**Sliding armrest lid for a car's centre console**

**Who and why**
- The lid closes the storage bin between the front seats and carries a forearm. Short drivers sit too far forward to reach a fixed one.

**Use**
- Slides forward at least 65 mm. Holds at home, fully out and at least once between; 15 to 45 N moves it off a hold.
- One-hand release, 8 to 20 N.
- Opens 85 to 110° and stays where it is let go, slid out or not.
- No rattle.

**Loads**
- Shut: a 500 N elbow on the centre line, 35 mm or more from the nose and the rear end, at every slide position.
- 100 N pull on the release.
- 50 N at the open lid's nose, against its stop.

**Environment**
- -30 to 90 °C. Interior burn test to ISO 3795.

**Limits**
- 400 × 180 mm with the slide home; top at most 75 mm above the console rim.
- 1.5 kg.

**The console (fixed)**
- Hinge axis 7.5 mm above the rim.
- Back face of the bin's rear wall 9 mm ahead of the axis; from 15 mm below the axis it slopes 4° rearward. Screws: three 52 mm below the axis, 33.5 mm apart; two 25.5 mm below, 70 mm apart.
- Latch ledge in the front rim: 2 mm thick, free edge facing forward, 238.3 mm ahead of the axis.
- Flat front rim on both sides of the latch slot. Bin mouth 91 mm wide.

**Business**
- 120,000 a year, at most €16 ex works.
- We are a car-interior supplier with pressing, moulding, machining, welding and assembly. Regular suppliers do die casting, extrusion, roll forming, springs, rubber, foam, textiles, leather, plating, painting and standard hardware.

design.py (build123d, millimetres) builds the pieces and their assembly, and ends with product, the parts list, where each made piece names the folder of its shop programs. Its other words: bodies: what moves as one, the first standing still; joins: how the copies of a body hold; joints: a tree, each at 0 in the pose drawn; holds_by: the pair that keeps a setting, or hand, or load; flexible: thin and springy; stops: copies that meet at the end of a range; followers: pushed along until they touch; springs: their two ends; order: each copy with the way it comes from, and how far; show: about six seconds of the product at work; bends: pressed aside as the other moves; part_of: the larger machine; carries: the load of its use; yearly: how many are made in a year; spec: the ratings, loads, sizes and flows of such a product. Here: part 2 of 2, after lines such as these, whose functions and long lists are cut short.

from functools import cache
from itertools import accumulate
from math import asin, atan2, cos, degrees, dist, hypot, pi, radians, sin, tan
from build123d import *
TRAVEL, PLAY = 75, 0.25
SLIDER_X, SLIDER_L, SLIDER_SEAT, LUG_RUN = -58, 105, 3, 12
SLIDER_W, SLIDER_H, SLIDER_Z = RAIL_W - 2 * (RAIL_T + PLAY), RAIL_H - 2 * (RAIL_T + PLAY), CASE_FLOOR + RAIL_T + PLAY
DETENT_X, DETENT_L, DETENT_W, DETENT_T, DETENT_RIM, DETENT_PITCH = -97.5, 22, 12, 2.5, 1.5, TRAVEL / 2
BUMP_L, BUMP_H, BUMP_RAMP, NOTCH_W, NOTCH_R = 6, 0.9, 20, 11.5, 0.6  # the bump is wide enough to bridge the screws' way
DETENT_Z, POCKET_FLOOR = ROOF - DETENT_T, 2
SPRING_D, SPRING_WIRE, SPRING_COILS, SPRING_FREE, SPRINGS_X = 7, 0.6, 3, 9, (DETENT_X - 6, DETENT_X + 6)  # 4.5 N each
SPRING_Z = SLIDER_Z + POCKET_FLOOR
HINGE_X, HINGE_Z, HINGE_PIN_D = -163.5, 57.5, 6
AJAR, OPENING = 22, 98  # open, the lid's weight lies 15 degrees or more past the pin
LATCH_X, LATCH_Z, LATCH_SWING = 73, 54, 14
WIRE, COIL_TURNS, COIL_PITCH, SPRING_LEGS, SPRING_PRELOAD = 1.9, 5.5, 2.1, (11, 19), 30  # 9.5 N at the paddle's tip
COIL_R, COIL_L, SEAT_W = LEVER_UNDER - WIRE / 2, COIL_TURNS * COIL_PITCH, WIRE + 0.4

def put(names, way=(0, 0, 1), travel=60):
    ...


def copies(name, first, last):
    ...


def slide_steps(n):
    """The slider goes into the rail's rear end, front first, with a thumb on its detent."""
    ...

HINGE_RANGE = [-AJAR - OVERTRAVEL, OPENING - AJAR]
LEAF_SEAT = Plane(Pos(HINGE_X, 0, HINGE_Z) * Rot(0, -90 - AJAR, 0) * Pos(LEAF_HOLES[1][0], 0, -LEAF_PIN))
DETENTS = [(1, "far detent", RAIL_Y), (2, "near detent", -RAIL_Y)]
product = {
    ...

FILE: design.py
    "joins": [
        ["Cushion-1", "Pad substrate-1", "glue"], ["Skin-1", "Cushion-1", "glue"], ["Skin-1", "Pad substrate-1", "glue"],
        ["Base cover-1", "Rail case-1", "snap"], ["Bumper-1", "Base cover-1", "snap"], ["Bumper-2", "Base cover-1", "snap"],
        *[[name, "Fixed leaf-1", "press"] for name in copies("Hinge bush", 1, 2) + copies("Friction sleeve", 1, 3)],
        ["Hinge pin-1", "Moving leaf-1", "press"], *[[pad, "Rail case-1", "glue"] for pad in copies("Glide pad", 1, 2)],
    ],
    "joints": [  # in the car the fixed leaf stands still, the base swings and the pad slides on it
        {"name": "slide", "type": "slide", "on": "pad", "moves": "base", "at": [SLIDER_X, 0, SLIDER_Z + SLIDER_H / 2], "axis": [-1, 0, 0],
         "range": [0, TRAVEL], "holds_by": ["Detent plate-1", "Guide rail-1"]},
        {"name": "hinge", "type": "hinge", "on": "base", "moves": "leaf", "at": [HINGE_X, 0, HINGE_Z], "axis": [0, -1, 0],
         "range": HINGE_RANGE, "holds_by": ["Friction sleeve-1", "Hinge pin-1"]},
        {"name": "latch", "type": "hinge", "on": "base", "moves": "lever", "at": [LATCH_X, 0, LATCH_Z], "axis": [0, 1, 0], "range": [0, LATCH_SWING]},
        *[{"name": name, "type": "slide", "on": "pad", "moves": name, "at": [DETENT_X, y, DETENT_Z], "axis": [0, 0, 1],
           "range": [-BUMP_H, 0]} for _, name, y in DETENTS],
    ],
    "followers": [{"joint": name, "between": [f"Detent plate-{n}", f"Guide rail-{n}"], "toward": 1} for n, name, _ in DETENTS],
    "stops": [
        *[{"joint": "slide", "at": at, "between": ["Slider-1", "Rail case-1"]} for at in (0, TRAVEL)],
        *[{"joint": "hinge", "at": at, "between": ["Fixed leaf-1", stop]} for at, stop in zip(HINGE_RANGE, ("Base cover-1", "Moving leaf-1"))],
        *[{"joint": "latch", "at": at, "between": ["Latch lever-1", "Rail case-1"]} for at in (0, LATCH_SWING)],
    ],
    "springs": [{"copy": "Latch spring-1", "from": ["base", [LATCH_X + SPRING_LEGS[0], -COIL_L / 2, LATCH_Z - COIL_R]],
                 "to": ["lever", [LATCH_X + SPRING_LEGS[1], COIL_L / 2, LATCH_Z + COIL_R]]},
                *[{"copy": f"Detent spring-{2 * n - 1 + k}", "from": ["pad", [x, y, SPRING_Z]], "to": [name, [x, y, DETENT_Z]]}
                  for n, name, y in DETENTS for k, x in enumerate(SPRINGS_X)]],
    "bends": [[f"Side spring-{n}", f"Guide rail-{n}"] for n in (1, 2)],
    "order": [
        {"group": "pad", "steps": [{"put": ["Pad substrate-1"]}, put("Cushion-1", (0, 0, -1)), put("Skin-1", (0, 0, -1))]},
        {"put": ["@pad"]},
        put("Pad shell-1"), put("Pad carrier-1"), put(copies("Screw", 1, 4) + copies("Long screw", 1, 2)),
        {"group": "hinge", "steps": [{"put": ["Fixed leaf-1"]}, put("Friction sleeve-3", (0, 1, 0)),
                                     put("Friction sleeve-1", (0, 1, 0), 40), put("Friction sleeve-2", (0, -1, 0), 40),
                                     put("Hinge bush-1", (0, 1, 0), 20), put("Hinge bush-2", (0, -1, 0), 20),
                                     put("Moving leaf-1", (0, 0, -1), 30), put("Hinge pin-1", (0, 1, 0), 110)]},
        {"group": "far slide", "steps": slide_steps(1)}, {"group": "near slide", "steps": slide_steps(2)},
        {"group": "base", "steps": [{"put": ["Rail case-1"]}, put("Latch spring-1"), put("Latch lever-1"), put("Latch pin-1", (0, 1, 0), 100),
                                    put("@far slide"), put("@near slide"), put("@hinge"), put(copies("Screw", 5, 12)),
                                    put(copies("Glide pad", 1, 2), (0, 0, -1), 20)]},
        put("@base"), put(copies("Long screw", 3, 6)),
        {"group": "cover", "steps": [{"put": ["Base cover-1"]}, put(["Bumper-1", "Bumper-2"], travel=20)]},
        put("@cover", travel=80),
    ],
    "show": [
        {"move": {"hinge": -AJAR}, "seconds": 0.6},
        {"move": {"slide": TRAVEL}, "seconds": 1.3},
        {"move": {"slide": 0}, "seconds": 1.1},
        {"move": {"latch": LATCH_SWING}, "seconds": 0.6},
        {"move": {"hinge": OPENING - AJAR}, "seconds": 1.2},
        {"move": {"latch": 0}, "seconds": 0.4},
        {"move": {"hinge": 0}, "seconds": 0.9},
    ],
    # an elbow on the pad, as the console answers it; at the nose of the slid-out pad it gives 790 N on the bumpers and 155 MPa in the rails
    "carries": [{"on": ["Bumper-1", "Bumper-2", "Hinge pin-1"], "newtons": 500}],
    # a hand's full pull on the paddle, and 50 N on the open lid's nose as the leaf's screws answer it
    "spec": {"size": [360, 160, None], "grams": 1650, "loads": [
        {"joint": "latch", "newtons": 100}, {"on": "Fixed leaf-1", "newtons": 385, "way": list(LEAF_SEAT.z_dir), "at": list(LEAF_SEAT.origin)}]},
}
